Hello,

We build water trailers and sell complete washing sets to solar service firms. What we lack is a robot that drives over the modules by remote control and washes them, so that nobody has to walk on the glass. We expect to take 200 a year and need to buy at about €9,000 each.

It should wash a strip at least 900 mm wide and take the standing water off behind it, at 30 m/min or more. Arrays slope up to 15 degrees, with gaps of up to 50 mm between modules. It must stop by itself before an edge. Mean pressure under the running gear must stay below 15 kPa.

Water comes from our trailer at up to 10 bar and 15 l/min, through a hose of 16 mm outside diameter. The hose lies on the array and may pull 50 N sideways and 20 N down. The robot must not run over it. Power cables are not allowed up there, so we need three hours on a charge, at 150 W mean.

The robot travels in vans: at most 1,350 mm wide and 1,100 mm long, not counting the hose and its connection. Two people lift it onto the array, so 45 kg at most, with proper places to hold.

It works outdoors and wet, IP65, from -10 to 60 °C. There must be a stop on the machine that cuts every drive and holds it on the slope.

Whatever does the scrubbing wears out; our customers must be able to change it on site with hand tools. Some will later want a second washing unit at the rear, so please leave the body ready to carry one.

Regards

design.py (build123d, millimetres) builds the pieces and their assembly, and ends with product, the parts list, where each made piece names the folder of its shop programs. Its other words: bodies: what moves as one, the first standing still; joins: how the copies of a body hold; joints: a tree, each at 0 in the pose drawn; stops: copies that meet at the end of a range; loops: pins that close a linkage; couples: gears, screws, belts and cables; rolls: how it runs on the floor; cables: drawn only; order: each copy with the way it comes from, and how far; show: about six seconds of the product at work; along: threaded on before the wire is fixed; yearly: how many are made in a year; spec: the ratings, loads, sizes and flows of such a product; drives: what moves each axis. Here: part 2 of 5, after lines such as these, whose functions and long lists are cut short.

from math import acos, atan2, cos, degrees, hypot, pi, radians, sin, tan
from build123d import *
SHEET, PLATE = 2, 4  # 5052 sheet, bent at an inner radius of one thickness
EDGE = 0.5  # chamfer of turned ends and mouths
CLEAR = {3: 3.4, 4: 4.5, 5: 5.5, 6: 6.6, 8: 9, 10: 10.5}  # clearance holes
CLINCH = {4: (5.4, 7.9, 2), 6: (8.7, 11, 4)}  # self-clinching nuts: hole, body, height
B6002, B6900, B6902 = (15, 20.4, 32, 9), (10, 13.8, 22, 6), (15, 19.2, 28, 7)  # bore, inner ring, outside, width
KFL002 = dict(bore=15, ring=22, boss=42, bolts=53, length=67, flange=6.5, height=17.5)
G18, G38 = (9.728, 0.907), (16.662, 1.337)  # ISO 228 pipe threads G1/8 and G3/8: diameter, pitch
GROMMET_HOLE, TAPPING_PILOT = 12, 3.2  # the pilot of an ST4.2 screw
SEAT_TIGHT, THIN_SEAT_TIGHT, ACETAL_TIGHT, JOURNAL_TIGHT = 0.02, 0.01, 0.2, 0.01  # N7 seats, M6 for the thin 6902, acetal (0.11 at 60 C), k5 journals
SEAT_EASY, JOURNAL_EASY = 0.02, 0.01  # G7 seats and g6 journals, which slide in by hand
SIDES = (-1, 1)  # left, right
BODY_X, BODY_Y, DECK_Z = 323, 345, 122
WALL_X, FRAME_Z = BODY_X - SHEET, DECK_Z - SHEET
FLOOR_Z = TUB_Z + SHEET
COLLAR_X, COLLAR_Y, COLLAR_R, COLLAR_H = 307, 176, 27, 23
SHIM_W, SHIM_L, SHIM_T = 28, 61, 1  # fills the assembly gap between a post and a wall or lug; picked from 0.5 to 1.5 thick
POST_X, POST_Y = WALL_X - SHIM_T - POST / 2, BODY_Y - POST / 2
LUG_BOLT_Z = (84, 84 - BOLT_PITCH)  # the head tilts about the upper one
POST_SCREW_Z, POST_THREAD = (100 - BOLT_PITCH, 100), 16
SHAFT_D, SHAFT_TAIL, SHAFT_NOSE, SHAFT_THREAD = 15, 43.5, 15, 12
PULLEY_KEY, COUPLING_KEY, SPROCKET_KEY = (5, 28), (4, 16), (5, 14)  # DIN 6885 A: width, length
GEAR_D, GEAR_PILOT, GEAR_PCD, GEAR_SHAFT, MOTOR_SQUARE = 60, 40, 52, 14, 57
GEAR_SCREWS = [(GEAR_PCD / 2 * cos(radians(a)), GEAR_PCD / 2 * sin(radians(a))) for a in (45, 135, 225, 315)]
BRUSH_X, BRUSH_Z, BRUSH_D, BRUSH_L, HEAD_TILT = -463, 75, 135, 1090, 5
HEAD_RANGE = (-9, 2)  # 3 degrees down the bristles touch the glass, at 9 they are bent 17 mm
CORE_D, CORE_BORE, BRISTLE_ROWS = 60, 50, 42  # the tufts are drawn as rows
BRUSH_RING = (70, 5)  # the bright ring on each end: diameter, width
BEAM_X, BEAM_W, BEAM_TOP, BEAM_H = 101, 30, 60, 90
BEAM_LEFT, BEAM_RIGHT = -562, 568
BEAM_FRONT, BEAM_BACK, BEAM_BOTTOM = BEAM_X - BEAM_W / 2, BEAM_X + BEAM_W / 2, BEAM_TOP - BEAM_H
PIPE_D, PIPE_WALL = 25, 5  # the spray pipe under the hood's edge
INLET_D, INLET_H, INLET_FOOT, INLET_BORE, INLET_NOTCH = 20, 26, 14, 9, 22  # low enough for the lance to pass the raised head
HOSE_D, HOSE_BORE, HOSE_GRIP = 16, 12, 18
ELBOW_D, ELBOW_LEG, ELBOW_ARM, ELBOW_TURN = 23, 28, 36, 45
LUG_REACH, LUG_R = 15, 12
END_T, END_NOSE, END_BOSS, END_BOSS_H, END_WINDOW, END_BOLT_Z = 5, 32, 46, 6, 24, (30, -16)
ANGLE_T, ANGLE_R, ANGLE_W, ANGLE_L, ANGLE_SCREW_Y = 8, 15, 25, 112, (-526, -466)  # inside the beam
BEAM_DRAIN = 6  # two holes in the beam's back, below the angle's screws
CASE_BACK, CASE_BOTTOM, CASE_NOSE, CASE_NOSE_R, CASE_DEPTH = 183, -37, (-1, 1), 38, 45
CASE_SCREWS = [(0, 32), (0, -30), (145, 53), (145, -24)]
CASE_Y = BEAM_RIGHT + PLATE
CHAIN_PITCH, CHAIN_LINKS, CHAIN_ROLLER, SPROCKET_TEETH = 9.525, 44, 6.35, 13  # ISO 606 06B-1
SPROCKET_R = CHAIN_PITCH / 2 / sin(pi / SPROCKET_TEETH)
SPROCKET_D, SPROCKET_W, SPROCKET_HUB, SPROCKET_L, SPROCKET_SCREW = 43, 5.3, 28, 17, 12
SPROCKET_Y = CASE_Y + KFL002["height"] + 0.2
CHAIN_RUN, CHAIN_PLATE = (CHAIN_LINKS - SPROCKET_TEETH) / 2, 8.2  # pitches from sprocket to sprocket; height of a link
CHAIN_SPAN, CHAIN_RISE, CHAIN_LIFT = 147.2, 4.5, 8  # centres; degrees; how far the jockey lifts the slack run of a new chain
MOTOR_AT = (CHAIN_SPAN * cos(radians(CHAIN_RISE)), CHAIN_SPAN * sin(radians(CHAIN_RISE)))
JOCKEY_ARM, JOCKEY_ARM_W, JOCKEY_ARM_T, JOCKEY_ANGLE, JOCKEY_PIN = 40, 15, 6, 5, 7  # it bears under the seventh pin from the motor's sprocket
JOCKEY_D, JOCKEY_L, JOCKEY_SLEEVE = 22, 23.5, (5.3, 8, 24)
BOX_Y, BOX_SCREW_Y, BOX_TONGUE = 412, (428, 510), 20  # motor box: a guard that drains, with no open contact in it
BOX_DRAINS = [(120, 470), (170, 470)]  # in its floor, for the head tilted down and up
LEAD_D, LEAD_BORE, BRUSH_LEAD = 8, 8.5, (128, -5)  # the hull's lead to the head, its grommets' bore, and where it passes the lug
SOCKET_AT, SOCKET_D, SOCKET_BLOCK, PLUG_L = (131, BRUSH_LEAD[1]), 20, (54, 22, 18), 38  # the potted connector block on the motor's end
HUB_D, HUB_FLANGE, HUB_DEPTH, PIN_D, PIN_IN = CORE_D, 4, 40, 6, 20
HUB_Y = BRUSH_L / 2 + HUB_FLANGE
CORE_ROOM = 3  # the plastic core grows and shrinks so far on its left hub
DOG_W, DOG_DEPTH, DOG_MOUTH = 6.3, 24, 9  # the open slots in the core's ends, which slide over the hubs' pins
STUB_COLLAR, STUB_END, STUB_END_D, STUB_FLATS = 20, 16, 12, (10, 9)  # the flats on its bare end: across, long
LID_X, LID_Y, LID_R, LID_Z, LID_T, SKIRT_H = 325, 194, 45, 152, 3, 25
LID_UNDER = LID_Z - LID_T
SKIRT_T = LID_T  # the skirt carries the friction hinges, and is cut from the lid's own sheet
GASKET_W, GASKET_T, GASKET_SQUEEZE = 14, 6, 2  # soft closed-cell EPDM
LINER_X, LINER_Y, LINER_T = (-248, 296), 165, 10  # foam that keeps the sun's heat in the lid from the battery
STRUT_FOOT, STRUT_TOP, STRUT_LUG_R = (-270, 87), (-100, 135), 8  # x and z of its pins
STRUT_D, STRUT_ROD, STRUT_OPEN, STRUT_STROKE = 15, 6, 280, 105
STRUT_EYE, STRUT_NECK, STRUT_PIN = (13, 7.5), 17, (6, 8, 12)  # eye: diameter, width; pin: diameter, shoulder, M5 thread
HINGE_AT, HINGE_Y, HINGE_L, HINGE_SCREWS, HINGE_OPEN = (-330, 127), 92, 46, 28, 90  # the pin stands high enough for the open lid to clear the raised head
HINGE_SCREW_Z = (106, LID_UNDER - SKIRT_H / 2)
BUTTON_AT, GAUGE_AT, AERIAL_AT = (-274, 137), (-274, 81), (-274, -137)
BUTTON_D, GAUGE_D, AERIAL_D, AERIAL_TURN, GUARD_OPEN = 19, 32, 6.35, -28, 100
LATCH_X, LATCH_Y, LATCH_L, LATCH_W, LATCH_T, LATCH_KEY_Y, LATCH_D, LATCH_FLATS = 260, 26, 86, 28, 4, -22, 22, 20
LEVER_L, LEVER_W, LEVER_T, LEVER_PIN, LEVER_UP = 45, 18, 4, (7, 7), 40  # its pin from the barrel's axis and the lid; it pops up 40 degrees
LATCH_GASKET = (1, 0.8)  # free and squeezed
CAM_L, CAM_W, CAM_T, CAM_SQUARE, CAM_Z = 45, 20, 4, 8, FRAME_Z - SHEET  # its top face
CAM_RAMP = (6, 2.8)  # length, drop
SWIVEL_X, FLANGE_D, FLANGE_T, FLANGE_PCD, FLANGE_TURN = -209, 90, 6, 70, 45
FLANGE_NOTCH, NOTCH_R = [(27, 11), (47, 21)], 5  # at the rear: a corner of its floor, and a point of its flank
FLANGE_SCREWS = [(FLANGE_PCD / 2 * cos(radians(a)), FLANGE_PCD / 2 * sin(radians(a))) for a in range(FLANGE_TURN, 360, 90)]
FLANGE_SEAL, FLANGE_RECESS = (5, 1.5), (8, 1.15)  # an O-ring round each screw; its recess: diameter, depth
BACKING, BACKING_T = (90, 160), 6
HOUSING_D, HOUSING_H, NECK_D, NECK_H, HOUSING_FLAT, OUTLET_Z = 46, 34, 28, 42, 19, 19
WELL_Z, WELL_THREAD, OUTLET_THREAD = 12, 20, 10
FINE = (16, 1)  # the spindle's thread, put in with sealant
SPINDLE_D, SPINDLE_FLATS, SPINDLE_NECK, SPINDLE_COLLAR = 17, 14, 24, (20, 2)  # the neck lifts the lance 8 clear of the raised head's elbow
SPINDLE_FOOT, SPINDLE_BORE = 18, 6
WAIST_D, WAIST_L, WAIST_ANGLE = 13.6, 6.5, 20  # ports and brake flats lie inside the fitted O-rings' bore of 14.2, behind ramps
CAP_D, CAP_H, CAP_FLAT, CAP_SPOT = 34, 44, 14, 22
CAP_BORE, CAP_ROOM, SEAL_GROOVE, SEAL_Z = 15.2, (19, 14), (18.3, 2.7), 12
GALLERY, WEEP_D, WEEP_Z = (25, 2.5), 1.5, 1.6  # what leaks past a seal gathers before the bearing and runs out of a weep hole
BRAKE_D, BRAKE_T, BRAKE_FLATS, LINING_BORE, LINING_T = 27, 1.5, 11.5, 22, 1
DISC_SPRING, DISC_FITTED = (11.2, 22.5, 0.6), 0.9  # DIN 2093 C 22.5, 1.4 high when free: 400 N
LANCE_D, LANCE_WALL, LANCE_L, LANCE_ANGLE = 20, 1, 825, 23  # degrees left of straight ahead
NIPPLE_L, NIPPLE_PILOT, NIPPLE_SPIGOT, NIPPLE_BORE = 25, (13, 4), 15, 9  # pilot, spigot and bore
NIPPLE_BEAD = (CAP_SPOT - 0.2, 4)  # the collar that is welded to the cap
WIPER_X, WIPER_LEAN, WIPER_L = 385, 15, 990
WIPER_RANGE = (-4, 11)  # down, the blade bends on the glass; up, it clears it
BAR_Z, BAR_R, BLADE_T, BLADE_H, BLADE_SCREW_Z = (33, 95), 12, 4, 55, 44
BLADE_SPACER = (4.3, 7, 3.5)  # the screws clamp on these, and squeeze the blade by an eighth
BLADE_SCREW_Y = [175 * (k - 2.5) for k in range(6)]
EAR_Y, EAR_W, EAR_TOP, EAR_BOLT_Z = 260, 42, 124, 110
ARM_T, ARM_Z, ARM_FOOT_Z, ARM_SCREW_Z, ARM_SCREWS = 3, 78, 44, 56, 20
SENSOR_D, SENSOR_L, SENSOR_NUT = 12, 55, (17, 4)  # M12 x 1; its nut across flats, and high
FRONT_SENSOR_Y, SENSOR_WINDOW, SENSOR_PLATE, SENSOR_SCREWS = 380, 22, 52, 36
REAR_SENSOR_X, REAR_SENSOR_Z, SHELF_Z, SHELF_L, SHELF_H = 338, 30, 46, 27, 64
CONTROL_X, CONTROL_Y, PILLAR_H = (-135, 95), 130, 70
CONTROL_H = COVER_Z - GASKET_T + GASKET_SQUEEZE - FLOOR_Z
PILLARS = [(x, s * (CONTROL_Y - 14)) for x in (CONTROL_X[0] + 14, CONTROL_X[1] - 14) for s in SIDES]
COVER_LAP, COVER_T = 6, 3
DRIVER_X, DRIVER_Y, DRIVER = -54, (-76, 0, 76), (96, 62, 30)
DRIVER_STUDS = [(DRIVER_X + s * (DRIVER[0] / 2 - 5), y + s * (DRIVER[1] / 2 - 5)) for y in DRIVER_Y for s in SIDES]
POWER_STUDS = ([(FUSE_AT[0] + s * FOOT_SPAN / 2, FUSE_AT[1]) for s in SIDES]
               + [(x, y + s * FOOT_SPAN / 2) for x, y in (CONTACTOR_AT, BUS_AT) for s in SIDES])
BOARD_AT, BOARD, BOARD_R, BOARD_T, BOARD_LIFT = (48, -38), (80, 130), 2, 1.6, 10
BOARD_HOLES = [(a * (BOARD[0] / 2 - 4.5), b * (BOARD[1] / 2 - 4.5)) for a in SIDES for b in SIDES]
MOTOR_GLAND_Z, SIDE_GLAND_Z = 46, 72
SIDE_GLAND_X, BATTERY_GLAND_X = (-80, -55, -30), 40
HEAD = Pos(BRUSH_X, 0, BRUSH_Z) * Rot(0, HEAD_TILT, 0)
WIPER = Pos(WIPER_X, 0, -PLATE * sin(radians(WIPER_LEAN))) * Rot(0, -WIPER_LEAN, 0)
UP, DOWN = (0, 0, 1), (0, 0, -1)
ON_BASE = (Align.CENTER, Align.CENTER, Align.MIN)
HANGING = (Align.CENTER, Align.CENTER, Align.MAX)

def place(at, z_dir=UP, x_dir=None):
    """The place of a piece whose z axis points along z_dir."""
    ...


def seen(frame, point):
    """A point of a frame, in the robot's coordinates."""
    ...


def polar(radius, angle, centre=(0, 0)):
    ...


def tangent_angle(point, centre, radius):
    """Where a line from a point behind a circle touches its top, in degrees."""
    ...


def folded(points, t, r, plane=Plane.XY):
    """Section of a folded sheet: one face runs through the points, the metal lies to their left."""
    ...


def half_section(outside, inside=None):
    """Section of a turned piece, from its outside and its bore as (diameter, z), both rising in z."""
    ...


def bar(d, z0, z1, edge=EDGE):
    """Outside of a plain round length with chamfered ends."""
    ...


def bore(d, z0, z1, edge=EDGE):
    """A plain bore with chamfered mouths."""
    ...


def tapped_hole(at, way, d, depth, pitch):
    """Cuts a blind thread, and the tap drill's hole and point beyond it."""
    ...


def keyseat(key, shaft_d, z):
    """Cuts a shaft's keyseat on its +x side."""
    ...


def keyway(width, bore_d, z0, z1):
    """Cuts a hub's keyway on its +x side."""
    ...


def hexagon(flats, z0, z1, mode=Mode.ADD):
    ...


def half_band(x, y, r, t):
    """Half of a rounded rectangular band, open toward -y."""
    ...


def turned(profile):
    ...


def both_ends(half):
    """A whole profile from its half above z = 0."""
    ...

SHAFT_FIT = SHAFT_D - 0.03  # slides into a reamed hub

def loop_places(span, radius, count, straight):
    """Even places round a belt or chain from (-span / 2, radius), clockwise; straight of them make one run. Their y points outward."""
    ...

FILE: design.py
INLET = ([(INLET_FOOT - 0.1 - 2 * EDGE, -PIPE_WALL - 2), (INLET_FOOT - 0.1, -PIPE_WALL - 2 + EDGE), (INLET_FOOT - 0.1, 0), (INLET_D, 0),
          (INLET_D, INLET_H - 1), (INLET_D - 2, INLET_H), (HOSE_D, INLET_H)] + bar(HOSE_D, INLET_H, INLET_H + HOSE_GRIP, 1)[2:],
         [(INLET_BORE, -PIPE_WALL - 2), (INLET_BORE, INLET_H + HOSE_GRIP)])


def make_inlet_stub():
    """Stands on the pipe's crown; its top is a 16 mm tube end for a push-in fitting."""
    return turned(INLET)


def make_head_lug():
    """Drawn about the bolt on which the head tilts."""
    pivot, swing = Vector(-POST_X, 0, LUG_BOLT_Z[0]), LUG_BOLT_Z[0] - LUG_BOLT_Z[1]
    foot = [Vector(seen(HEAD, (BEAM_BACK, 0, z))) - pivot for z in (BEAM_BOTTOM + 2, BEAM_TOP - 3)]
    lead = Vector(seen(HEAD, (BRUSH_LEAD[0], 0, BRUSH_LEAD[1]))) - pivot
    with BuildPart() as lug:
        with BuildSketch() as outline:
            Polygon((foot[0].X, foot[0].Z), (LUG_REACH, foot[0].Z), (LUG_REACH, foot[1].Z), (foot[1].X, foot[1].Z), align=None)
            fillet(outline.vertices().group_by(Axis.X)[-1], LUG_R)
            Circle(8.3 / 2, mode=Mode.SUBTRACT)
            SlotArc(Edge.make_circle(swing, start_angle=270 + HEAD_RANGE[0], end_angle=270 + HEAD_RANGE[1]), 8.3, mode=Mode.SUBTRACT)
            with Locations((lead.X, lead.Z)):
                Circle(GROMMET_HOLE / 2, mode=Mode.SUBTRACT)
                Rectangle(LEAD_BORE, swing, align=(Align.CENTER, Align.MAX), mode=Mode.SUBTRACT)  # the lead slips out downward
        extrude(amount=PLATE)
    return lug.part


END_SEAT_D = B6002[2] + SEAT_EASY


def make_end_plate():
    """Lies on the beam's left end with z = 0; its boss takes a 6002 bearing."""
    kink = (BEAM_FRONT - 6, BEAM_TOP)
    with BuildPart() as plate:
        with BuildSketch() as outline:
            with BuildLine():
                touch = polar(END_NOSE, tangent_angle(kink, (0, 0), END_NOSE))
                Polyline((0, -END_NOSE), (BEAM_BACK, -END_NOSE), (BEAM_BACK, BEAM_TOP), kink, touch)
                ThreePointArc(touch, (-END_NOSE, 0), (0, -END_NOSE))
            make_face()
            fillet(outline.vertices().group_by(Axis.X)[-1], 3)
            with Locations(*[(BEAM_X, z) for z in END_BOLT_Z]):
                Circle(CLEAR[8] / 2, mode=Mode.SUBTRACT)
        extrude(amount=END_T)
        Cylinder(END_BOSS / 2, END_T + END_BOSS_H, align=ON_BASE)
        revolve(half_section([(END_SEAT_D + 2 * EDGE, 0), (END_SEAT_D, EDGE), (END_SEAT_D, B6002[3]), (END_WINDOW, B6002[3]),
                              (END_WINDOW, END_T + END_BOSS_H)]), Axis.Z, mode=Mode.SUBTRACT)
    return plate.part


def make_end_angle():
    """Slides into the beam's left end; its outer corner is the origin."""
    with BuildPart() as angle:
        extrude(folded([(ANGLE_L, 0), (0, 0), (0, 2 * SHEET + 1 - BEAM_H)], ANGLE_T, ANGLE_R, Plane.YZ), amount=ANGLE_W / 2, both=True)
        with BuildSketch():
            with Locations(*[(0, y - BEAM_LEFT) for y in ANGLE_SCREW_Y]):
                Circle(6 / 2)  # M6
        extrude(amount=-ANGLE_T, mode=Mode.SUBTRACT)
        with BuildSketch(Plane.XZ):
            with Locations(*[(0, z - BEAM_TOP + SHEET) for z in END_BOLT_Z]):
                Circle(8 / 2)  # M8
        extrude(amount=-ANGLE_T, mode=Mode.SUBTRACT)
    return angle.part


CASE_KINK = (BEAM_FRONT, BEAM_TOP)
JOCKEY_DROP = SPROCKET_R - CHAIN_LIFT + (CHAIN_PLATE + JOCKEY_D) / 2 / cos(atan2(CHAIN_LIFT, JOCKEY_PIN * CHAIN_PITCH))  # below the line of centres
JOCKEY_AT = polar(JOCKEY_DROP, CHAIN_RISE - 90, polar(CHAIN_SPAN * (1 - JOCKEY_PIN / CHAIN_RUN), CHAIN_RISE))
JOCKEY_PIVOT = polar(JOCKEY_ARM, 180 + JOCKEY_ANGLE, JOCKEY_AT)


def case_outline():
    """Side view of the chain case: flat on top behind the hood, tapering to a round nose."""
    touch = polar(CASE_NOSE_R, tangent_angle(CASE_KINK, CASE_NOSE, CASE_NOSE_R), CASE_NOSE)
    with BuildSketch() as outline:
        with BuildLine():
            Polyline((CASE_NOSE[0], CASE_BOTTOM), (CASE_BACK, CASE_BOTTOM), (CASE_BACK, BEAM_TOP), CASE_KINK, touch)
            ThreePointArc(touch, polar(CASE_NOSE_R, 180, CASE_NOSE), (CASE_NOSE[0], CASE_BOTTOM))
        make_face()
        fillet(outline.vertices().group_by(Axis.X)[-1] + [outline.vertices().sort_by_distance(CASE_KINK)[0]], 2 * SHEET)
    return outline.sketch


def make_drive_plate():
    with BuildPart() as plate:
        with BuildSketch():
            add(case_outline())
            Circle(KFL002["ring"] / 2 + 1, mode=Mode.SUBTRACT)
            with GridLocations(KFL002["bolts"], 0, 2, 1):
                Circle(CLINCH[6][0] / 2, mode=Mode.SUBTRACT)
            with Locations(*CASE_SCREWS):
                Circle(4 / 2, mode=Mode.SUBTRACT)  # M4
            with Locations(JOCKEY_PIVOT):
                Circle(CLINCH[6][0] / 2, mode=Mode.SUBTRACT)
            with Locations(MOTOR_AT):
                Circle(GEAR_PILOT / 2 + 0.1, mode=Mode.SUBTRACT)
                with Locations(*GEAR_SCREWS):
                    Circle(CLEAR[5] / 2, mode=Mode.SUBTRACT)
        extrude(amount=PLATE)
    return plate.part


def make_case_cover():
    with BuildPart() as cover:
        with BuildSketch():
            add(case_outline())
            with Locations(*CASE_SCREWS):
                Circle(CLEAR[4] / 2, mode=Mode.SUBTRACT)
        extrude(amount=SHEET)
    return cover.part


CASE_DRAIN = (160, 3)  # the rim's ends leave a drain in its underside: place, width


def make_case_rim():
    with BuildPart() as rim:
        with BuildSketch():
            add(case_outline())
            offset(amount=-SHEET, mode=Mode.SUBTRACT)
            with Locations((CASE_DRAIN[0], CASE_BOTTOM)):
                Rectangle(CASE_DRAIN[1], 4 * SHEET, mode=Mode.SUBTRACT)
        extrude(amount=CASE_DEPTH)
    return rim.part


BOX_TOP, BOX_BOTTOM = BEAM_TOP - SHEET, BEAM_BOTTOM - SHEET


def make_motor_box():
    """Two tongues go through the beam's back, and the lower flange lies under the beam."""
    start, reach = BOX_Y + SHEET, BEAM_FRONT + 2 * SHEET
    with BuildPart() as box:
        extrude(folded([(reach, BOX_BOTTOM), (CASE_BACK, BOX_BOTTOM), (CASE_BACK, BOX_TOP), (BEAM_BACK + 0.3, BOX_TOP)],
                       SHEET, SHEET, Plane.XZ.offset(-start)), amount=start - BEAM_RIGHT + 0.5)
        with BuildSketch(Plane.XY.offset(BOX_TOP)):
            with Locations(*[(reach, y) for y in BOX_SCREW_Y]):
                RectangleRounded(BEAM_W + 4, BOX_TONGUE, 3, align=(Align.MIN, Align.CENTER))
            with Locations(*[(BEAM_X, y) for y in BOX_SCREW_Y]):
                Circle(TAPPING_PILOT / 2, mode=Mode.SUBTRACT)
        extrude(amount=-SHEET)
        with BuildSketch(Plane.XY.offset(BOX_BOTTOM)):
            with Locations(*[(BEAM_X, y) for y in BOX_SCREW_Y]):
                Circle(CLEAR[5] / 2)
            with Locations(*BOX_DRAINS):
                Circle(BEAM_DRAIN / 2)
        extrude(amount=SHEET, mode=Mode.SUBTRACT)
    return box.part


def make_motor_box_end():
    with BuildPart() as end:
        with BuildSketch() as outline:
            with Locations((CASE_BACK, BOX_TOP)):
                Rectangle(CASE_BACK - BEAM_BACK - 0.3, BOX_TOP - BOX_BOTTOM, align=(Align.MAX, Align.MAX))
            fillet(outline.vertices().group_by(Axis.X)[-1], 2 * SHEET)
            with Locations((BEAM_BACK, SOCKET_AT[1])):  # an open notch, which slides past the motor's socket
                SlotCenterToCenter(2 * (SOCKET_AT[0] - BEAM_BACK), SOCKET_D + 2, mode=Mode.SUBTRACT)
        extrude(amount=SHEET)
    return end.part


def dog_slots():
    """Cuts the open slots in both ends of the brush, which flare at their mouths."""
    end = BRUSH_L / 2
    with BuildSketch(Plane.XZ) as slots:
        Polygon((-DOG_W / 2, end - DOG_DEPTH), (DOG_W / 2, end - DOG_DEPTH), (DOG_W / 2, end - BRUSH_RING[1]), (DOG_MOUTH / 2, end),
                (-DOG_MOUTH / 2, end), (-DOG_W / 2, end - BRUSH_RING[1]), align=None)
        mirror(about=Plane.XZ)
    extrude(slots.sketch, amount=CORE_D / 2 + 1, both=True, mode=Mode.SUBTRACT)


def make_brush():
    """Rows of tufts in a plastic core, about z."""
    with BuildPart() as brush:
        with BuildSketch():
            with PolarLocations(0, BRISTLE_ROWS):
                Polygon((CORE_D / 2 - 1, -1.4), (BRUSH_D / 2 - 0.15, -4.6), (BRUSH_D / 2, 0), (BRUSH_D / 2 - 0.15, 4.6), (CORE_D / 2 - 1, 1.4), align=None)
            Circle(CORE_D / 2)
        extrude(amount=BRUSH_L / 2 - BRUSH_RING[1], both=True)
        Cylinder(CORE_D / 2, BRUSH_L)
        Hole(CORE_BORE / 2)
        dog_slots()
    return brush.part


def make_brush_ring():
    """Hoops a slotted end of the core; drawn in its place on the brush."""
    with BuildPart() as ring:
        z0, z1 = BRUSH_L / 2 - BRUSH_RING[1], BRUSH_L / 2
        revolve(half_section(bar(BRUSH_RING[0], z0, z1), [(CORE_D, z0), (CORE_D, z1)]), Axis.Z)
        dog_slots()
    return ring.part


def pin_hole(z):
    with BuildSketch(Plane.XZ) as hole:
        with Locations((0, z)):
            Circle(PIN_D / 2)
    extrude(hole.sketch, amount=HUB_D, both=True, mode=Mode.SUBTRACT)


# hub and stubs are drawn from the hub's outer face, z outward
PIN_Z, PLUG_Z = -HUB_FLANGE - PIN_IN, -HUB_FLANGE - HUB_DEPTH
HUB = ([(CORE_BORE - 2.3, PLUG_Z), (CORE_BORE - 0.3, PLUG_Z + 1), (CORE_BORE - 0.3, -HUB_FLANGE)] + bar(HUB_D, -HUB_FLANGE, 0),
       bore(SHAFT_D, PLUG_Z, 0))
STUB_PLUG = bar(SHAFT_FIT, PLUG_Z, 0)[:2] + [(SHAFT_FIT, 0)]
IDLE_SEAT, DRIVE_SEAT = -BEAM_LEFT - HUB_Y - CORE_ROOM, CASE_Y + 0.5 - HUB_Y
IDLE_END, SPROCKET_Z = IDLE_SEAT + B6002[3] + STUB_END, SPROCKET_Y - HUB_Y
IDLE_JOURNAL = B6002[0] + JOURNAL_TIGHT
IDLE_STUB = (STUB_PLUG + bar(STUB_COLLAR, 0, IDLE_SEAT) + [(IDLE_JOURNAL, IDLE_SEAT)] + bar(IDLE_JOURNAL, 0, IDLE_END - STUB_END + 1)[2:]
             + [(STUB_END_D, IDLE_END - STUB_END + 1)] + bar(STUB_END_D, 0, IDLE_END, 1)[2:])
DRIVE_STUB = (STUB_PLUG + bar(STUB_COLLAR, 0, DRIVE_SEAT) + [(KFL002["bore"] - JOURNAL_EASY, z) for z in (DRIVE_SEAT, SPROCKET_Z - EDGE)]
              + [(GEAR_SHAFT - 0.03, SPROCKET_Z)] + bar(GEAR_SHAFT - 0.03, 0, SPROCKET_Z + SPROCKET_L + 1)[2:])
STUB_KEY_Z = SPROCKET_Z + SPROCKET_L / 2 + 0.5


def make_brush_hub():
    with BuildPart() as hub:
        revolve(half_section(*HUB), Axis.Z)
        pin_hole(PIN_Z)
    return hub.part


def make_idle_stub():
    with BuildPart() as stub:
        revolve(half_section(IDLE_STUB), Axis.Z)
        pin_hole(PIN_Z)
        with Locations(*[(s * (STUB_FLATS[0] + STUB_END_D) / 2, 0, IDLE_END) for s in SIDES]):
            Box(STUB_END_D, STUB_END_D, STUB_FLATS[1], align=HANGING, mode=Mode.SUBTRACT)
    return stub.part


def make_drive_stub():
    with BuildPart() as stub:
        revolve(half_section(DRIVE_STUB), Axis.Z)
        pin_hole(PIN_Z)
        keyseat(SPROCKET_KEY, GEAR_SHAFT, STUB_KEY_Z)
    return stub.part


SPROCKET = ([(SPROCKET_D - 1.6, 0), (SPROCKET_D, 1.6), (SPROCKET_D, SPROCKET_W - 1.6), (SPROCKET_D - 1.6, SPROCKET_W), (SPROCKET_HUB, SPROCKET_W)]
            + bar(SPROCKET_HUB, SPROCKET_W, SPROCKET_L)[2:], bore(GEAR_SHAFT, 0, SPROCKET_L))
SEAT_R, FLANK = CHAIN_ROLLER / 2 + 0.1, 25  # roller seat, and how far the flanks lean open


def tooth_gap():
    """One gap of a sprocket, on the +x axis: mouth, flank's foot, root, and back."""
    foot = polar(SEAT_R, 90 + FLANK, (SPROCKET_R, 0))
    mouth = polar(4.2, FLANK, foot)
    return [mouth, foot, (SPROCKET_R - SEAT_R, 0), (foot[0], -foot[1]), (mouth[0], -mouth[1])]


def make_sprocket():
    gap = tooth_gap()
    with BuildSketch() as one_gap:
        with BuildLine():
            ThreePointArc(*gap[1:4])
            Polyline(gap[3], gap[4], gap[0], gap[1])
        make_face()
    with BuildPart() as sprocket:
        revolve(half_section(*SPROCKET), Axis.Z)
        with BuildSketch():
            with PolarLocations(0, SPROCKET_TEETH):
                add(one_gap.sketch)
        extrude(amount=SPROCKET_W, mode=Mode.SUBTRACT)
        keyway(SPROCKET_KEY[0], GEAR_SHAFT, 0, SPROCKET_L)
        with Locations(place((0, 0, SPROCKET_SCREW), (-1, 0, 0))):  # M5, across from the key
            Cylinder(5 / 2, SPROCKET_HUB, align=ON_BASE, mode=Mode.SUBTRACT)
    return sprocket.part


def make_chain():
    """Rollers between straight plates, about the middle of its span; the lower run rises to the jockey."""
    pins = [at.position for at in loop_places(CHAIN_SPAN, SPROCKET_R, CHAIN_LINKS, CHAIN_RUN)]
    for k in range(int(CHAIN_RUN) + 1):
        pins[CHAIN_LINKS // 2 + k] += Vector(0, CHAIN_LIFT * min(k / JOCKEY_PIN, (CHAIN_RUN - k) / (CHAIN_RUN - JOCKEY_PIN)))
    with BuildPart() as chain:
        with BuildSketch():
            with Locations(*pins):
                Circle(CHAIN_ROLLER / 2)
        extrude(amount=2.9, both=True)
        for first, z in ((0, 2.9), (1, 4.2)):  # inner, then outer links
            with BuildSketch() as plates:
                for a, b in list(zip(pins, pins[1:] + pins[:1]))[first::2]:
                    SlotCenterPoint((a + b) / 2, b, CHAIN_PLATE)
            for s in SIDES:
                extrude(Pos(0, 0, s * z) * plates.sketch, amount=1.3, dir=(0, 0, s))
    return chain.part


def make_jockey_arm():
    """About the screw that clamps it to the drive plate."""
    with BuildPart() as arm:
        with BuildSketch():
            SlotCenterPoint((JOCKEY_ARM / 2, 0), (JOCKEY_ARM, 0), JOCKEY_ARM_W)
            Circle(CLEAR[6] / 2, mode=Mode.SUBTRACT)
            with Locations((JOCKEY_ARM, 0)):
                Circle(5 / 2, mode=Mode.SUBTRACT)  # M5
        extrude(amount=JOCKEY_ARM_T)
    return arm.part


JOCKEY_ROLLER = (bar(JOCKEY_D, 0, JOCKEY_L), bore(JOCKEY_SLEEVE[1] + 0.2, 0, JOCKEY_L, 0.3))


def make_jockey_roller():
    """Runs on the edges of the chain's links."""
    return turned(JOCKEY_ROLLER)


def make_nozzle():
    with BuildPart() as nozzle:
        revolve(half_section([(G18[0], -6), (G18[0], 0), (10, 0), (10, 13), (7, 15)], [(6, -6), (6, 10), (1.5, 12), (1.5, 15)]), Axis.Z)
        with BuildSketch():
            RegularPolygon(6, 6, major_radius=False)
            Circle(4, mode=Mode.SUBTRACT)
        extrude(amount=10)
        with Locations((0, 0, 15)):
            Box(12, 1.6, 4, mode=Mode.SUBTRACT)  # the slit that fans the jet
    return nozzle.part


def make_elbow():
    """Push-in elbow: one leg stands on z = 0, the other points along +x."""
    grip = HOSE_D - 0.1  # collet and seal
    with BuildPart() as elbow:
        with Locations((0, 0, ELBOW_LEG)):
            Sphere(ELBOW_D / 2 - 1.5)
        for way, length in ((DOWN, ELBOW_LEG), ((1, 0, 0), ELBOW_ARM)):
            with Locations(place((0, 0, ELBOW_LEG), way)):
                add(turned([[(ELBOW_D - 3.5, 0), (ELBOW_D - 3.5, length - 20), (ELBOW_D, length - 18), (ELBOW_D, length - 4), (ELBOW_D - 4, length - 4),
                             (ELBOW_D - 4, length - 2), (ELBOW_D + 1, length - 2), (ELBOW_D + 1, length)]]))
        with Locations(place((14, 0, ELBOW_LEG - 14), (0, 1, 0))):  # mounting eye
            Cylinder(5, 8)
            Cylinder(2, 8, mode=Mode.SUBTRACT)
        with Locations((0, 0, ELBOW_LEG)):
            Sphere(HOSE_BORE / 2 + 0.5, mode=Mode.SUBTRACT)
        for way, length in ((DOWN, ELBOW_LEG), ((1, 0, 0), ELBOW_ARM)):
            with Locations(place((0, 0, ELBOW_LEG), way)):
                add(turned([[(HOSE_BORE, 0), (HOSE_BORE, length - HOSE_GRIP), (grip, length - HOSE_GRIP), (grip, length)]]), mode=Mode.SUBTRACT)
    return elbow.part


# ================================================================ lid and swivel
def latch_section(play=0):
    """The latch's barrel, whose flats keep it from turning in the lid."""
    with BuildSketch() as section:
        Circle((LATCH_D + play) / 2)
        Rectangle(LATCH_FLATS + play, 2 * LATCH_D, mode=Mode.INTERSECT)
    return section.sketch


def make_lid_top():
    with BuildPart() as top:
        with BuildSketch():
            RectangleRounded(2 * LID_X, 2 * LID_Y, LID_R)
            for at, d in ((BUTTON_AT, BUTTON_D), (GAUGE_AT, GAUGE_D), (AERIAL_AT, AERIAL_D)):
                with Locations(at):
                    Circle(d / 2 + 0.15, mode=Mode.SUBTRACT)
            with Locations((LATCH_X, LATCH_Y)):
                add(latch_section(0.3), mode=Mode.SUBTRACT)
            with Locations((SWIVEL_X, 0)), Locations(*FLANGE_SCREWS):
                Circle(CLEAR[4] / 2, mode=Mode.SUBTRACT)
        extrude(amount=LID_T)
    return top.part

def make_lid_liner():
    """Stops short of the backing plate, the gas spring's lug and the latch."""
    with BuildPart() as liner:
        with BuildSketch():
            with Locations((sum(LINER_X) / 2, 0)):
                RectangleRounded(LINER_X[1] - LINER_X[0], 2 * LINER_Y, 15)
            with Locations((SWIVEL_X, 0)):
                RectangleRounded(BACKING[0] + 10, BACKING[1] + 10, 10, mode=Mode.SUBTRACT)
            with Locations((STRUT_TOP[0], 0)):
                SlotOverall(2 * (STRUT_TOP[0] - SWIVEL_X) - BACKING[0] / 2, 40, mode=Mode.SUBTRACT)
            with Locations((LATCH_X, LATCH_Y)):
                Circle(LATCH_D, mode=Mode.SUBTRACT)
        extrude(amount=LINER_T)
    return liner.part


def strut_plate(corners):
    """A plate about a pin of the gas spring, whose first corner is rounded about that pin."""
    with BuildPart() as plate:
        with BuildSketch() as outline:
            Polygon(*corners, align=None)
            fillet(outline.vertices().sort_by_distance(corners[0])[0], STRUT_LUG_R)
            Circle(5.2 / 2, mode=Mode.SUBTRACT)
        extrude(amount=PLATE)
    return plate.part


def make_strut_lug():
    """Welded under the lid."""
    r, top = STRUT_LUG_R, LID_UNDER - STRUT_TOP[1]
    return strut_plate([(-r, -r), (r, -r), (6 * r, top - 3), (6 * r, top), (-r, top)])


def make_strut_anchor():
    """A gusset between the tub's floor and the front wall."""
    r, wall, floor = STRUT_LUG_R, -WALL_X - STRUT_FOOT[0], FLOOR_Z - STRUT_FOOT[1]
    return strut_plate([(r, r), (wall, r), (wall, floor + 2 * r), (wall + 2 * r, floor), (r, floor)])


PISTON, STRUT_REACH = (12, 6), STRUT_OPEN - STRUT_STROKE - STRUT_NECK  # diameter and length; from the tube's eye to its far end


def strut_half(outside, inside=None):
    """One half of the gas spring, which runs along z from its eye."""
    with BuildPart() as half:
        revolve(half_section([(STRUT_EYE[1], STRUT_ROD / 2 + 1), (STRUT_EYE[1], STRUT_NECK - 1)] + outside), Axis.Z)
        if inside:
            revolve(half_section(inside), Axis.Z, mode=Mode.SUBTRACT)
        with BuildSketch(Plane.XZ):
            Circle(STRUT_EYE[0] / 2)
            Circle(STRUT_PIN[0] / 2 + 0.05, mode=Mode.SUBTRACT)
        extrude(amount=STRUT_EYE[1] / 2, both=True)
    return half.part


def make_strut_rod():
    end = STRUT_REACH - 4
    return strut_half([(STRUT_ROD, STRUT_NECK - 1), (STRUT_ROD, end - PISTON[1]), (PISTON[0], end - PISTON[1]), (PISTON[0], end)])


def make_strut_tube():
    floor, roof = STRUT_NECK + 4, STRUT_NECK + 4 + PISTON[1] + STRUT_STROKE
    return strut_half([(STRUT_EYE[1], STRUT_NECK)] + bar(STRUT_D, STRUT_NECK, STRUT_REACH, 1),
                      [(PISTON[0] + 0.1, floor), (PISTON[0] + 0.1, roof), (STRUT_ROD + 0.1, roof), (STRUT_ROD + 0.1, STRUT_REACH)])


def make_lid_skirt():
    with BuildPart() as skirt:
        extrude(half_band(LID_X, LID_Y, LID_R, SKIRT_T), amount=SKIRT_H / 2, both=True)
        with BuildSketch(Plane.YZ.offset(-LID_X)):
            with Locations((HINGE_Y, 0)), GridLocations(HINGE_SCREWS, 0, 2, 1):
                Circle(CLINCH[4][0] / 2)
        extrude(amount=SKIRT_T, mode=Mode.SUBTRACT)
    return skirt.part


def gasket(length, width, radius):
    """A foam ring, by the sizes of its middle line."""
    with BuildPart() as ring:
        with BuildSketch():
            RectangleRounded(length + GASKET_W, width + GASKET_W, radius + GASKET_W / 2)
            RectangleRounded(length - GASKET_W, width - GASKET_W, max(radius - GASKET_W / 2, 1), mode=Mode.SUBTRACT)
        extrude(amount=GASKET_T)
    return ring.part


def make_lid_gasket():
    return gasket(2 * COLLAR_X - SHEET, 2 * COLLAR_Y - SHEET, COLLAR_R - SHEET / 2)


def make_backing_plate():
    with BuildPart() as plate:
        with BuildSketch():
            RectangleRounded(*BACKING, 10)
            with Locations(*FLANGE_SCREWS):
                Circle(4 / 2, mode=Mode.SUBTRACT)  # M4
        extrude(amount=BACKING_T)
    return plate.part


def make_latch_cam():
    """Its round end is bevelled to a ramp, which draws the lid onto its gasket."""
    with BuildPart() as cam:
        with BuildSketch():
            SlotCenterPoint(((CAM_L - CAM_W / 2) / 2, 0), (0, 0), CAM_W)
        extrude(amount=CAM_T)
        with BuildPart(mode=Mode.SUBTRACT):
            with BuildSketch(Plane.XY.offset(CAM_T - CAM_RAMP[1])):
                with Locations((CAM_L, 0)):
                    Rectangle(2 * CAM_W, 2 * CAM_W)
            extrude(amount=CAM_RAMP[1])
            with BuildSketch(Plane.XY.offset(CAM_T - CAM_RAMP[1])):
                SlotCenterPoint(((CAM_L - CAM_W / 2) / 2, 0), (0, 0), CAM_W)
            extrude(amount=CAM_RAMP[1], taper=degrees(atan2(*CAM_RAMP)), mode=Mode.SUBTRACT)
        Box(CAM_SQUARE + 0.2, CAM_SQUARE + 0.2, CAM_T, align=ON_BASE, mode=Mode.SUBTRACT)
    return cam.part


HOUSING = [(FLANGE_D - 2 * EDGE, 0), (FLANGE_D, EDGE), (FLANGE_D, FLANGE_T - EDGE), (FLANGE_D - 2 * EDGE, FLANGE_T), (HOUSING_D, FLANGE_T),
           (HOUSING_D, HOUSING_H - 1), (HOUSING_D - 2, HOUSING_H), (NECK_D, HOUSING_H), (NECK_D, NECK_H - 1), (NECK_D - 2, NECK_H)]


def flange_notch():
    with BuildSketch() as notch:
        Polygon(*[(x, -y) for x, y in FLANGE_NOTCH], *FLANGE_NOTCH[::-1], align=None)
        fillet(notch.vertices().group_by(Axis.X)[0], NOTCH_R)
    return notch.sketch


def make_swivel_housing():
    core = FINE[0] - FINE[1]
    with BuildPart() as housing:
        revolve(half_section(HOUSING, [(0, 0), (0, WELL_Z - 0.3 * core), (core, WELL_Z), (core, NECK_H - WELL_THREAD),
                                       (FINE[0], NECK_H - WELL_THREAD), (FINE[0], NECK_H)]), Axis.Z)
        with Locations((0, 0, FLANGE_T)), PolarLocations(HOUSING_FLAT, 2):  # the rear flat takes a second outlet on the twin-brush robot
            Box(HOUSING_D, HOUSING_D, HOUSING_H, align=(Align.MIN, Align.CENTER, Align.MIN), mode=Mode.SUBTRACT)
        extrude(flange_notch(), amount=FLANGE_T, mode=Mode.SUBTRACT)
        tapped_hole((-HOUSING_FLAT, 0, OUTLET_Z), (1, 0, 0), G38[0], OUTLET_THREAD, G38[1])
        with Locations(*FLANGE_SCREWS):
            Cylinder(CLEAR[4] / 2, FLANGE_T, align=ON_BASE, mode=Mode.SUBTRACT)
            Cylinder(FLANGE_RECESS[0] / 2, FLANGE_RECESS[1], align=ON_BASE, mode=Mode.SUBTRACT)
    return housing.part


RELIEF = (FINE[0] - 1.5 * FINE[1], 2)  # behind the fine thread: diameter, width
LINING_Z = SPINDLE_NECK + CAP_H
DISC_Z = LINING_Z + LINING_T + BRAKE_T
SPINDLE_TOP, SPINDLE_PORT, SPINDLE_THREAD = DISC_Z + DISC_FITTED, SPINDLE_NECK + CAP_H / 2, 8.5
SPINDLE_FLATS_Z, BRAKE_FLATS_Z, SPINDLE_CROSS = (8, 17), LINING_Z + 0.3, 4.5
SPINDLE_JOURNAL, DISC_PILOT = B6902[0] - JOURNAL_EASY, DISC_SPRING[0] - 0.2
WAIST_RAMP = (SPINDLE_JOURNAL - WAIST_D) / 2 / tan(radians(WAIST_ANGLE))
WAIST = [(d, SPINDLE_PORT + z) for d, z in both_ends([(WAIST_D, WAIST_L / 2), (SPINDLE_JOURNAL, WAIST_L / 2 + WAIST_RAMP)])]
SPINDLE = (bar(FINE[0], -SPINDLE_FOOT, 0, 0.8)[:2] + [(FINE[0], -RELIEF[1]), (RELIEF[0], -RELIEF[1]), (RELIEF[0], 0), (SPINDLE_COLLAR[0], 0),
           SPINDLE_COLLAR, (SPINDLE_D, SPINDLE_COLLAR[1]), (SPINDLE_D, SPINDLE_NECK), (SPINDLE_JOURNAL, SPINDLE_NECK)]
           + WAIST + [(SPINDLE_JOURNAL, LINING_Z - WAIST_RAMP), (WAIST_D, LINING_Z)]
           + bar(WAIST_D, 0, DISC_Z - 0.1, 0.3)[2:] + [(DISC_PILOT, DISC_Z - 0.1), (DISC_PILOT, SPINDLE_TOP)])


def make_swivel_spindle():
    """Its shoulder, z = 0, seats on the housing's neck."""
    deep = SPINDLE_PORT + SPINDLE_BORE / 2
    with BuildPart() as spindle:
        revolve(half_section(SPINDLE, [(SPINDLE_BORE, -SPINDLE_FOOT), (SPINDLE_BORE, deep), (0, deep + 0.3 * SPINDLE_BORE), (0, SPINDLE_TOP)]), Axis.Z)
        tapped_hole((0, 0, SPINDLE_TOP), DOWN, 6, SPINDLE_THREAD, 1)
        with Locations(place((0, 0, SPINDLE_PORT), (1, 0, 0))):
            Cylinder(SPINDLE_CROSS / 2, SPINDLE_D, mode=Mode.SUBTRACT)
        with Locations(*[(s * (SPINDLE_FLATS + SPINDLE_D) / 2, 0, SPINDLE_FLATS_Z[0]) for s in SIDES]):
            Box(SPINDLE_D, SPINDLE_D, SPINDLE_FLATS_Z[1] - SPINDLE_FLATS_Z[0], align=ON_BASE, mode=Mode.SUBTRACT)
        with Locations(*[(s * (BRAKE_FLATS + SPINDLE_D) / 2, 0, BRAKE_FLATS_Z) for s in SIDES]):  # these keep the brake washer from turning
            Box(SPINDLE_D, SPINDLE_D, SPINDLE_TOP - BRAKE_FLATS_Z, align=ON_BASE, mode=Mode.SUBTRACT)
    return spindle.part


def make_brake_washer():
    with BuildSketch() as hole:
        Circle(WAIST_D / 2 + 0.1)
        Rectangle(BRAKE_FLATS + 0.2, BRAKE_D, mode=Mode.INTERSECT)
    with BuildPart() as washer:
        Cylinder(BRAKE_D / 2, BRAKE_T, align=ON_BASE)
        extrude(hole.sketch, amount=BRAKE_T, mode=Mode.SUBTRACT)
    return washer.part


def make_disc_spring():
    """As fitted."""
    inner, outer, t = DISC_SPRING
    return turned([[(outer, 0), (outer, t)], [(inner, DISC_FITTED - t), (inner, DISC_FITTED)]])


# the cap is drawn about its middle
SEAL_MID, CAP_SEAT, CAP_SEAT_D = CAP_H / 2 - SEAL_Z, CAP_H / 2 - B6902[3], B6902[2] - THIN_SEAT_TIGHT
GALLERY_Z, WEEP_HOLES = CAP_SEAT - GALLERY[1], [(-CAP_D / 2, 0, s * (CAP_SEAT - WEEP_Z)) for s in SIDES]
CAP_INSIDE = both_ends([(CAP_ROOM[0], CAP_ROOM[1] / 2), (CAP_BORE, CAP_ROOM[1] / 2), (CAP_BORE, SEAL_MID - SEAL_GROOVE[1] / 2),
                        (SEAL_GROOVE[0], SEAL_MID - SEAL_GROOVE[1] / 2), (SEAL_GROOVE[0], SEAL_MID + SEAL_GROOVE[1] / 2),
                        (CAP_BORE, SEAL_MID + SEAL_GROOVE[1] / 2), (CAP_BORE, GALLERY_Z), (GALLERY[0], GALLERY_Z), (GALLERY[0], CAP_SEAT),
                        (CAP_SEAT_D, CAP_SEAT), (CAP_SEAT_D, CAP_H / 2 - 0.3), (CAP_SEAT_D + 0.6, CAP_H / 2)])
CAP_OUTSIDE = bar(CAP_D, -CAP_H / 2, CAP_H / 2, 1)


def make_swivel_cap():
    with BuildPart() as cap:
        revolve(half_section(CAP_OUTSIDE, CAP_INSIDE), Axis.Z)
        with Locations(place((CAP_FLAT, 0, 0), (1, 0, 0))):  # spot face for the lance
            Cylinder(CAP_SPOT / 2, CAP_D, align=ON_BASE, mode=Mode.SUBTRACT)
        with Locations(place((0, 0, 0), (1, 0, 0))):
            Cylinder(NIPPLE_PILOT[0] / 2, CAP_D, align=ON_BASE, mode=Mode.SUBTRACT)
        with Locations(*[place(at, (1, 0, 0)) for at in WEEP_HOLES]):
            Cylinder(WEEP_D / 2, CAP_D / 2, align=ON_BASE, mode=Mode.SUBTRACT)
    return cap.part


SPIGOT_D = LANCE_D - 2 * LANCE_WALL - 0.2
NIPPLE = (bar(NIPPLE_PILOT[0] - 0.1, -NIPPLE_PILOT[1], 0)[:2] + [(NIPPLE_PILOT[0] - 0.1, 0), (NIPPLE_BEAD[0], 0), NIPPLE_BEAD,
           (LANCE_D, NIPPLE_BEAD[1] + 1), (LANCE_D, NIPPLE_L), (SPIGOT_D, NIPPLE_L)]
          + bar(SPIGOT_D, 0, NIPPLE_L + NIPPLE_SPIGOT)[2:], [(NIPPLE_BORE, -NIPPLE_PILOT[1]), (NIPPLE_BORE, NIPPLE_L + NIPPLE_SPIGOT)])


def make_lance_nipple():
    return turned(NIPPLE)


def make_lance_tube():
    return make_ring(LANCE_D - 2 * LANCE_WALL, LANCE_D, LANCE_L)


UNION_GRIP, UNION_L = 20, 56


def make_hose_union():
    """Compression union: nut, body, nut."""
    with BuildPart() as union:
        Cylinder(11.5, UNION_L, align=ON_BASE)
        for z0, z1, flats in ((0, 15, 27), (19, 37, 25), (41, UNION_L - 2, 26)):
            with BuildPart():
                hexagon(flats, z0, z1)
                revolve(half_section(bar(flats + 3.6, z0, z1, 2)), Axis.Z, mode=Mode.INTERSECT)
        revolve(half_section([(LANCE_D, 0), (LANCE_D, UNION_GRIP), (13, UNION_GRIP), (13, UNION_L - 12), (16, UNION_L - 12), (16, UNION_L)]),
                Axis.Z, mode=Mode.SUBTRACT)
    return union.part


FITTING_L = 21


def make_hose_fitting():
    with BuildPart() as fitting:
        hexagon(22, 0, 14)
        revolve(half_section([(G38[0], -8), (G38[0], 0), (21, 0), (21, 17), (19, 17), (19, 19), (23, 19), (23, FITTING_L)]), Axis.Z)
        revolve(half_section([(11, -8), (11, FITTING_L - HOSE_GRIP), (HOSE_D, FITTING_L - HOSE_GRIP), (HOSE_D, FITTING_L)]), Axis.Z, mode=Mode.SUBTRACT)
    return fitting.part


KNUCKLE_R = 4.5


def hinge_leaf(face_x, z0, z1, screw_z, knuckles):
    """A leaf about the hinge's pin, which runs along y."""
    with BuildPart() as leaf:
        with Locations((face_x - HINGE_AT[0], 0, z0)):
            Box(SHEET, HINGE_L, z1 - z0, align=(Align.MAX, Align.CENTER, Align.MIN))
        for y, length in knuckles:
            with BuildSketch(Plane.XZ.offset(-y)):
                Circle(KNUCKLE_R)
                if z0 > 0:
                    Rectangle(face_x - HINGE_AT[0], 6, align=Align.MIN)
                else:  # cranked under the lid's skirt
                    Rectangle(KNUCKLE_R, -z1, align=(Align.MIN, Align.MAX))
                    with Locations((0, z1)):
                        Rectangle(face_x - HINGE_AT[0], 6, align=(Align.MIN, Align.CENTER))
            extrude(amount=length / 2, both=True)
        with BuildSketch(Plane.YZ):
            with Locations((0, screw_z - HINGE_AT[1])), GridLocations(HINGE_SCREWS, 0, 2, 1):
                Circle(CLEAR[4] / 2)
        extrude(amount=10, mode=Mode.SUBTRACT)
    return leaf.part


def make_hinge_base():
    with BuildPart() as base:
        add(hinge_leaf(-BODY_X, -28, -7, HINGE_SCREW_Z[0], [(s * (HINGE_L / 2 - 6), 12) for s in SIDES]))
        with Locations(place((0, 0, 0), (0, 1, 0))):
            Cylinder(2, HINGE_L)
        with Locations(*[(-3, s * (HINGE_L / 2 - 2), 0) for s in SIDES]):  # the open leaf rests on these, beside its screws' heads
            Box(4.5, 4, -LID_X - SHEET - HINGE_AT[0], align=(Align.MAX, Align.CENTER, Align.MIN))
    return base.part


def make_hinge_wing():
    with BuildPart() as wing:
        add(hinge_leaf(-LID_X, 4.6, 22, HINGE_SCREW_Z[1], [(0, HINGE_L - 24.4)]))
        with Locations(place((0, 0, 0), (0, 1, 0))):
            Cylinder(2, HINGE_L, mode=Mode.SUBTRACT)
    return wing.part


GUARD, GUARD_PIN = 30, (-17, 5)  # the guard's side, and its pin from the button's foot


def make_power_button():
    with BuildPart() as button:
        Box(GUARD, GUARD, 2, align=ON_BASE)
        revolve(half_section([(BUTTON_D - 3, -34), (BUTTON_D - 3, -22), (BUTTON_D, -22), (BUTTON_D, 0), (23, 0), (23, 4), (21, 5)]), Axis.Z)
        with Locations((0, 0, 3)):
            Cylinder(8.5, 2, align=ON_BASE, mode=Mode.SUBTRACT)
        with Locations(*[(GUARD_PIN[0], s * 12, 0) for s in SIDES]):  # cheeks of the guard's hinge
            Box(6, 6, GUARD_PIN[1] + 2, align=ON_BASE)
        with Locations(place((GUARD_PIN[0], 0, GUARD_PIN[1]), (0, 1, 0))):
            Cylinder(1, GUARD)
    return button.part


def make_button_cap():
    return turned([[(17, 3), (17, 5.5), (15, 6.2)]])


def make_button_guard():
    """Drawn shut, about its pin."""
    near, floor = -GUARD_PIN[0] - GUARD / 2 + 2, 2 - GUARD_PIN[1]
    with BuildPart() as guard:
        with Locations((near, 0, floor)):
            Box(GUARD - 2, GUARD, 6, align=(Align.MIN, Align.CENTER, Align.MIN))
        with Locations((near, 0, floor)):
            Box(GUARD - 3.2, GUARD - 2.4, 4.8, align=(Align.MIN, Align.CENTER, Align.MIN), mode=Mode.SUBTRACT)
        with Locations((0, 0, 1.8)):
            Box(near, 17.6, 1.2, align=(Align.MIN, Align.CENTER, Align.MIN))
        with Locations(place((0, 0, 0), (0, 1, 0))):
            Cylinder(2.6, 17.6)
            Cylinder(1, 17.6, mode=Mode.SUBTRACT)
    return guard.part


def make_battery_gauge():
    return turned([[(GAUGE_D, -16), (GAUGE_D, 0), (40, 0), (40, 1.5), (38, 3)], [(0, -16), (0, 1.8), (33, 1.8), (33, 2.4), (31.5, 2.4), (33, 3)]])


def make_gauge_face():
    return turned([[(33, 1.8), (33, 2.4)]])


AERIAL_Z = 16


def make_aerial_base():
    with BuildPart() as base:
        revolve(half_section([(AERIAL_D, -9), (AERIAL_D, 0), (10, 0), (10, 1), (AERIAL_D, 1), (AERIAL_D, AERIAL_Z)]), Axis.Z)
        hexagon(8, 4, 11)
        with Locations((0, 0, AERIAL_Z)):
            Box(7, 7, 7)
    return base.part


def make_aerial():
    return turned([[(6, 0), (7.5, 6), (7.5, 30), (5.5, 42), (3, 44)]])


LATCH_DEPTH = LID_Z - CAM_Z


def latch_outline(inset=0):
    with BuildSketch() as outline:
        with Locations((0, -LATCH_Y)):
            SlotOverall(LATCH_L - 2 * inset, LATCH_W - 2 * inset, rotation=90)
    return outline.sketch


def make_latch_body():
    """About its barrel; a quadrant in the barrel's end lets the core turn a quarter. The keyed button that frees the lever is drawn fixed."""
    with BuildPart() as body:
        extrude(latch_outline(), amount=LATCH_T)
        chamfer(body.edges().group_by(Axis.Z)[-1], 1.2)
        extrude(latch_outline(0.8), amount=LATCH_GASKET[1], mode=Mode.SUBTRACT)
        extrude(Pos(0, 0, LATCH_T) * latch_section(), amount=0.3 - LATCH_DEPTH - LATCH_T)
        Cylinder(6.05, 2 * LATCH_DEPTH, mode=Mode.SUBTRACT)
        with Locations((-2, -2, -LATCH_DEPTH)):
            Box(LATCH_D, LATCH_D, 4.1, align=Align.MIN, mode=Mode.SUBTRACT)
        with Locations((0, LEVER_PIN[0] - LEVER_L + 6, LATCH_T)):  # the shut lever's rest
            Box(8, 4, LEVER_PIN[1] - LEVER_T / 2 - LATCH_T, align=ON_BASE)
        with Locations((0, LATCH_KEY_Y - LATCH_Y, LATCH_T)):
            add(turned([[(LEVER_W, 0), (LEVER_W, 3.5), (LEVER_W - 2, 4.5), (13, 4.5), (13, 3.5), (12, 3.5), (12, 5)]]))
        with Locations((0, LATCH_KEY_Y - LATCH_Y, LATCH_T + 5)):
            Box(1.6, 7, 8, mode=Mode.SUBTRACT)  # keyhole
    return body.part


def make_latch_gasket():
    with BuildPart() as seal:
        with BuildSketch():
            add(latch_outline(1))
            add(latch_section(), mode=Mode.SUBTRACT)
        extrude(amount=LATCH_GASKET[0])
    return seal.part


LEVER_FORK = (8, 12)  # the core's head, on which the lever is pinned: width, and reach from the pin


def make_latch_lever():
    """Drawn shut, about its pin; popped up, its heel stands on the plate."""
    heel = (LEVER_PIN[1] - LATCH_T - LEVER_T / 2 * cos(radians(LEVER_UP))) / sin(radians(LEVER_UP))
    with BuildPart() as lever:
        with BuildSketch() as outline:
            with Locations((0, heel)):
                Rectangle(LEVER_W, LEVER_L + heel, align=(Align.CENTER, Align.MAX))
            fillet(outline.vertices().group_by(Axis.Y)[0], 5)
            Rectangle(LEVER_FORK[0] + 0.2, 2 * LEVER_FORK[1] + 1, mode=Mode.SUBTRACT)
        extrude(amount=LEVER_T / 2, both=True)
        with Locations(place((0, 0, 0), (1, 0, 0))):
            Cylinder(1, LEVER_W, mode=Mode.SUBTRACT)
    return lever.part


def make_latch_core():
    with BuildPart() as core:
        with Locations((0, 0, -LATCH_DEPTH)):
            Cylinder(6, LATCH_DEPTH + LATCH_T + 0.1, align=ON_BASE)
            Box(10, 4, 4, align=(Align.MIN, Align.CENTER, Align.MIN))
            Box(CAM_SQUARE, CAM_SQUARE, CAM_T - 0.2, align=HANGING)
        with Locations((0, LEVER_PIN[0] - LEVER_FORK[1], LATCH_T + 0.1)):
            Box(LEVER_FORK[0], LEVER_FORK[1] + 2, LEVER_PIN[1] + LEVER_T / 2 - LATCH_T - 0.1, align=(Align.CENTER, Align.MIN, Align.MIN))
        with Locations(place((0, *LEVER_PIN), (1, 0, 0))):
            Cylinder(1, LEVER_W)
        with Locations((0, 0, -LATCH_DEPTH - CAM_T)):
            Cylinder(4 / 2, 13, align=ON_BASE, mode=Mode.SUBTRACT)
    return core.part


# ================================================================ squeegee: flat pieces are drawn in y and z of its frame
def blade_holes(d):
    with Locations(*[(y, BLADE_SCREW_Z) for y in BLADE_SCREW_Y]):
        Circle(d / 2, mode=Mode.SUBTRACT)


def make_squeegee_bar():
    with BuildPart() as squeegee_bar:
        with BuildSketch():
            with Locations((0, sum(BAR_Z) / 2)):
                RectangleRounded(WIPER_L, BAR_Z[1] - BAR_Z[0], BAR_R)
            with Locations(*[(s * EAR_Y, EAR_TOP) for s in SIDES]):
                RectangleRounded(EAR_W, EAR_TOP - BAR_Z[0] - BAR_R, 8, align=(Align.CENTER, Align.MAX))
            with Locations(*[(s * EAR_Y, EAR_BOLT_Z - sum(WIPER_RANGE) / 2) for s in SIDES]):
                SlotCenterToCenter(WIPER_RANGE[1] - WIPER_RANGE[0], 6.3, rotation=90, mode=Mode.SUBTRACT)
            blade_holes(CLEAR[4])
        extrude(amount=PLATE)
    return squeegee_bar.part


def make_squeegee_blade():
    with BuildPart() as blade:
        with BuildSketch():
            Rectangle(WIPER_L, BLADE_H, align=(Align.CENTER, Align.MIN))
            blade_holes(BLADE_SPACER[1] + 0.5)
        extrude(amount=BLADE_T)
    return blade.part


def make_blade_strip():
    with BuildPart() as strip:
        with BuildSketch():
            with Locations((0, BLADE_SCREW_Z)):
                RectangleRounded(WIPER_L - 10, 2 * (BLADE_H - BLADE_SCREW_Z), 3)
            blade_holes(4)  # M4
        extrude(amount=PLATE)
    return strip.part


def make_squeegee_arm():
    """A Z on the rear wall, x = 0, whose upper leg leans like the squeegee."""
    lean = tan(radians(WIPER_LEAN))
    top, bolt = Vector(seen(WIPER, (0, 0, EAR_TOP + 2))), Vector(seen(WIPER, (0, 0, EAR_BOLT_Z)))
    knee = top.X + (top.Z - ARM_Z) * lean
    with BuildPart() as arm:
        extrude(folded([(ARM_T, ARM_FOOT_Z), (ARM_T, ARM_Z), (knee - BODY_X, ARM_Z), (top.X - BODY_X, top.Z)], ARM_T, ARM_T, Plane.XZ),
                amount=EAR_W / 2, both=True)
        fillet(arm.edges().filter_by(lambda e: abs(e.length - ARM_T) < 0.01 and e.center().Z > top.Z - ARM_T), 8)
        with Locations(Pos(bolt.X - BODY_X, 0, bolt.Z) * Rot(0, 90 - WIPER_LEAN, 0)):
            Cylinder(6.3 / 2, 4 * ARM_T, mode=Mode.SUBTRACT)
        with BuildSketch(Plane.YZ):
            with Locations((0, ARM_SCREW_Z)), GridLocations(ARM_SCREWS, 0, 2, 1):
                Circle(7 / 2)
        extrude(amount=ARM_T, mode=Mode.SUBTRACT)
    return arm.part


# ================================================================ electrics
def make_sensor_bracket():
    """Hangs on a rear post's two screws; its back is x = 0, its underside z = 0."""
    with BuildPart() as bracket:
        extrude(folded([(0, SHELF_H), (0, 0), (SHELF_L, 0)], SHEET, SHEET, Plane.XZ), amount=SHIM_W / 2, both=True)
        with BuildSketch():
            with Locations((REAR_SENSOR_X - BODY_X, 0)):
                Circle(SENSOR_D / 2 + 0.25)
        extrude(amount=SHEET, mode=Mode.SUBTRACT)
        with BuildSketch(Plane.YZ):
            with Locations(*[(0, z - SHELF_Z) for z in POST_SCREW_Z]):
                Circle(CLEAR[6] / 2)
        extrude(amount=SHEET, mode=Mode.SUBTRACT)
    return bracket.part


def make_sensor_plate():
    """Lies under the beam; the sensor is screwed into it, flush with its underside."""
    with BuildPart() as plate:
        with BuildSketch():
            RectangleRounded(BEAM_W - 2, SENSOR_PLATE, 5)
            Circle(SENSOR_D / 2, mode=Mode.SUBTRACT)  # M12 x 1
            with GridLocations(0, SENSOR_SCREWS, 1, 2):
                Circle(CLEAR[4] / 2, mode=Mode.SUBTRACT)
        extrude(amount=PLATE)
    return plate.part


def make_edge_sensor():
    return turned([[(SENSOR_D - 1, 0), (SENSOR_D, EDGE), (SENSOR_D, SENSOR_L - 6), (SENSOR_D - 2, SENSOR_L - 5), (6, SENSOR_L)]])


BOARD_POSTS = [(BOARD_AT[0] + x, BOARD_AT[1] + y) for x, y in BOARD_HOLES]


def make_control_box():
    """Floor, front and back; its underside is z = 0."""
    front, back = CONTROL_X
    with BuildPart() as box:
        extrude(folded([(front, CONTROL_H), (front, 0), (back, 0), (back, CONTROL_H)], SHEET, SHEET, Plane.XZ),
                amount=CONTROL_Y - SHEET, both=True)
        with BuildSketch():
            for points, d in ((PILLARS, 5), (DRIVER_STUDS + POWER_STUDS, 4), (BOARD_POSTS, 4.2)):
                with Locations(*points):
                    Circle(d / 2)
        extrude(amount=SHEET, mode=Mode.SUBTRACT)
        with BuildSketch(Plane.YZ.offset(front)):
            with Locations(*[(y, MOTOR_GLAND_Z - FLOOR_Z) for y in DRIVER_Y]):
                Circle(16.2 / 2)
        extrude(amount=SHEET, mode=Mode.SUBTRACT)
    return box.part


def control_side(big_glands):
    with BuildPart() as side:
        with BuildSketch() as outline:
            with Locations((CONTROL_X[0], 0)):
                Rectangle(CONTROL_X[1] - CONTROL_X[0], CONTROL_H, align=(Align.MIN, Align.MIN))
            fillet(outline.vertices().group_by(Axis.Y)[0], 2 * SHEET)
            for x, d in [(x, 12.2) for x in SIDE_GLAND_X] + [(x, 16.2) for x in big_glands]:
                with Locations((x, SIDE_GLAND_Z - FLOOR_Z)):
                    Circle(d / 2, mode=Mode.SUBTRACT)
        extrude(amount=SHEET)
    return side.part


def make_control_box_left():
    return control_side([])


def make_control_box_right():
    return control_side([BATTERY_GLAND_X])


CONTROL_MID, CONTROL_L = sum(CONTROL_X) / 2, CONTROL_X[1] - CONTROL_X[0]


def make_control_cover():
    with BuildPart() as cover:
        with BuildSketch():
            with Locations((CONTROL_MID, 0)):
                RectangleRounded(CONTROL_L + 2 * COVER_LAP, 2 * (CONTROL_Y + COVER_LAP), 8)
            with Locations(*PILLARS):
                Circle(CLEAR[4] / 2, mode=Mode.SUBTRACT)
        extrude(amount=COVER_T)
    return cover.part


def make_control_gasket():
    return gasket(CONTROL_L - SHEET, 2 * CONTROL_Y - SHEET, 1)


def make_controller_board():
    with BuildPart() as board:
        with BuildSketch():
            RectangleRounded(*BOARD, BOARD_R)
            with Locations(*BOARD_HOLES):
                Circle(3.2 / 2, mode=Mode.SUBTRACT)
        extrude(amount=BOARD_T)
    return board.part


def make_motor_driver():
    """On an aluminium foot: motor terminals toward -x, supply and signals toward +x."""
    length, width, height = DRIVER
    with BuildPart() as driver:
        Box(length, width, 2, align=ON_BASE)
        Box(length - 22, width, height, align=ON_BASE)
        Box(length - 4, width - 24, height - 4, align=ON_BASE)
        with Locations((0, 0, height)), GridLocations(0, 7, 1, 7):
            Box(length - 34, 3, 8, mode=Mode.SUBTRACT)
        with Locations(*[(s * (length / 2 - 5), s * (width / 2 - 5)) for s in SIDES]):
            Hole(CLEAR[4] / 2)
    return driver.part
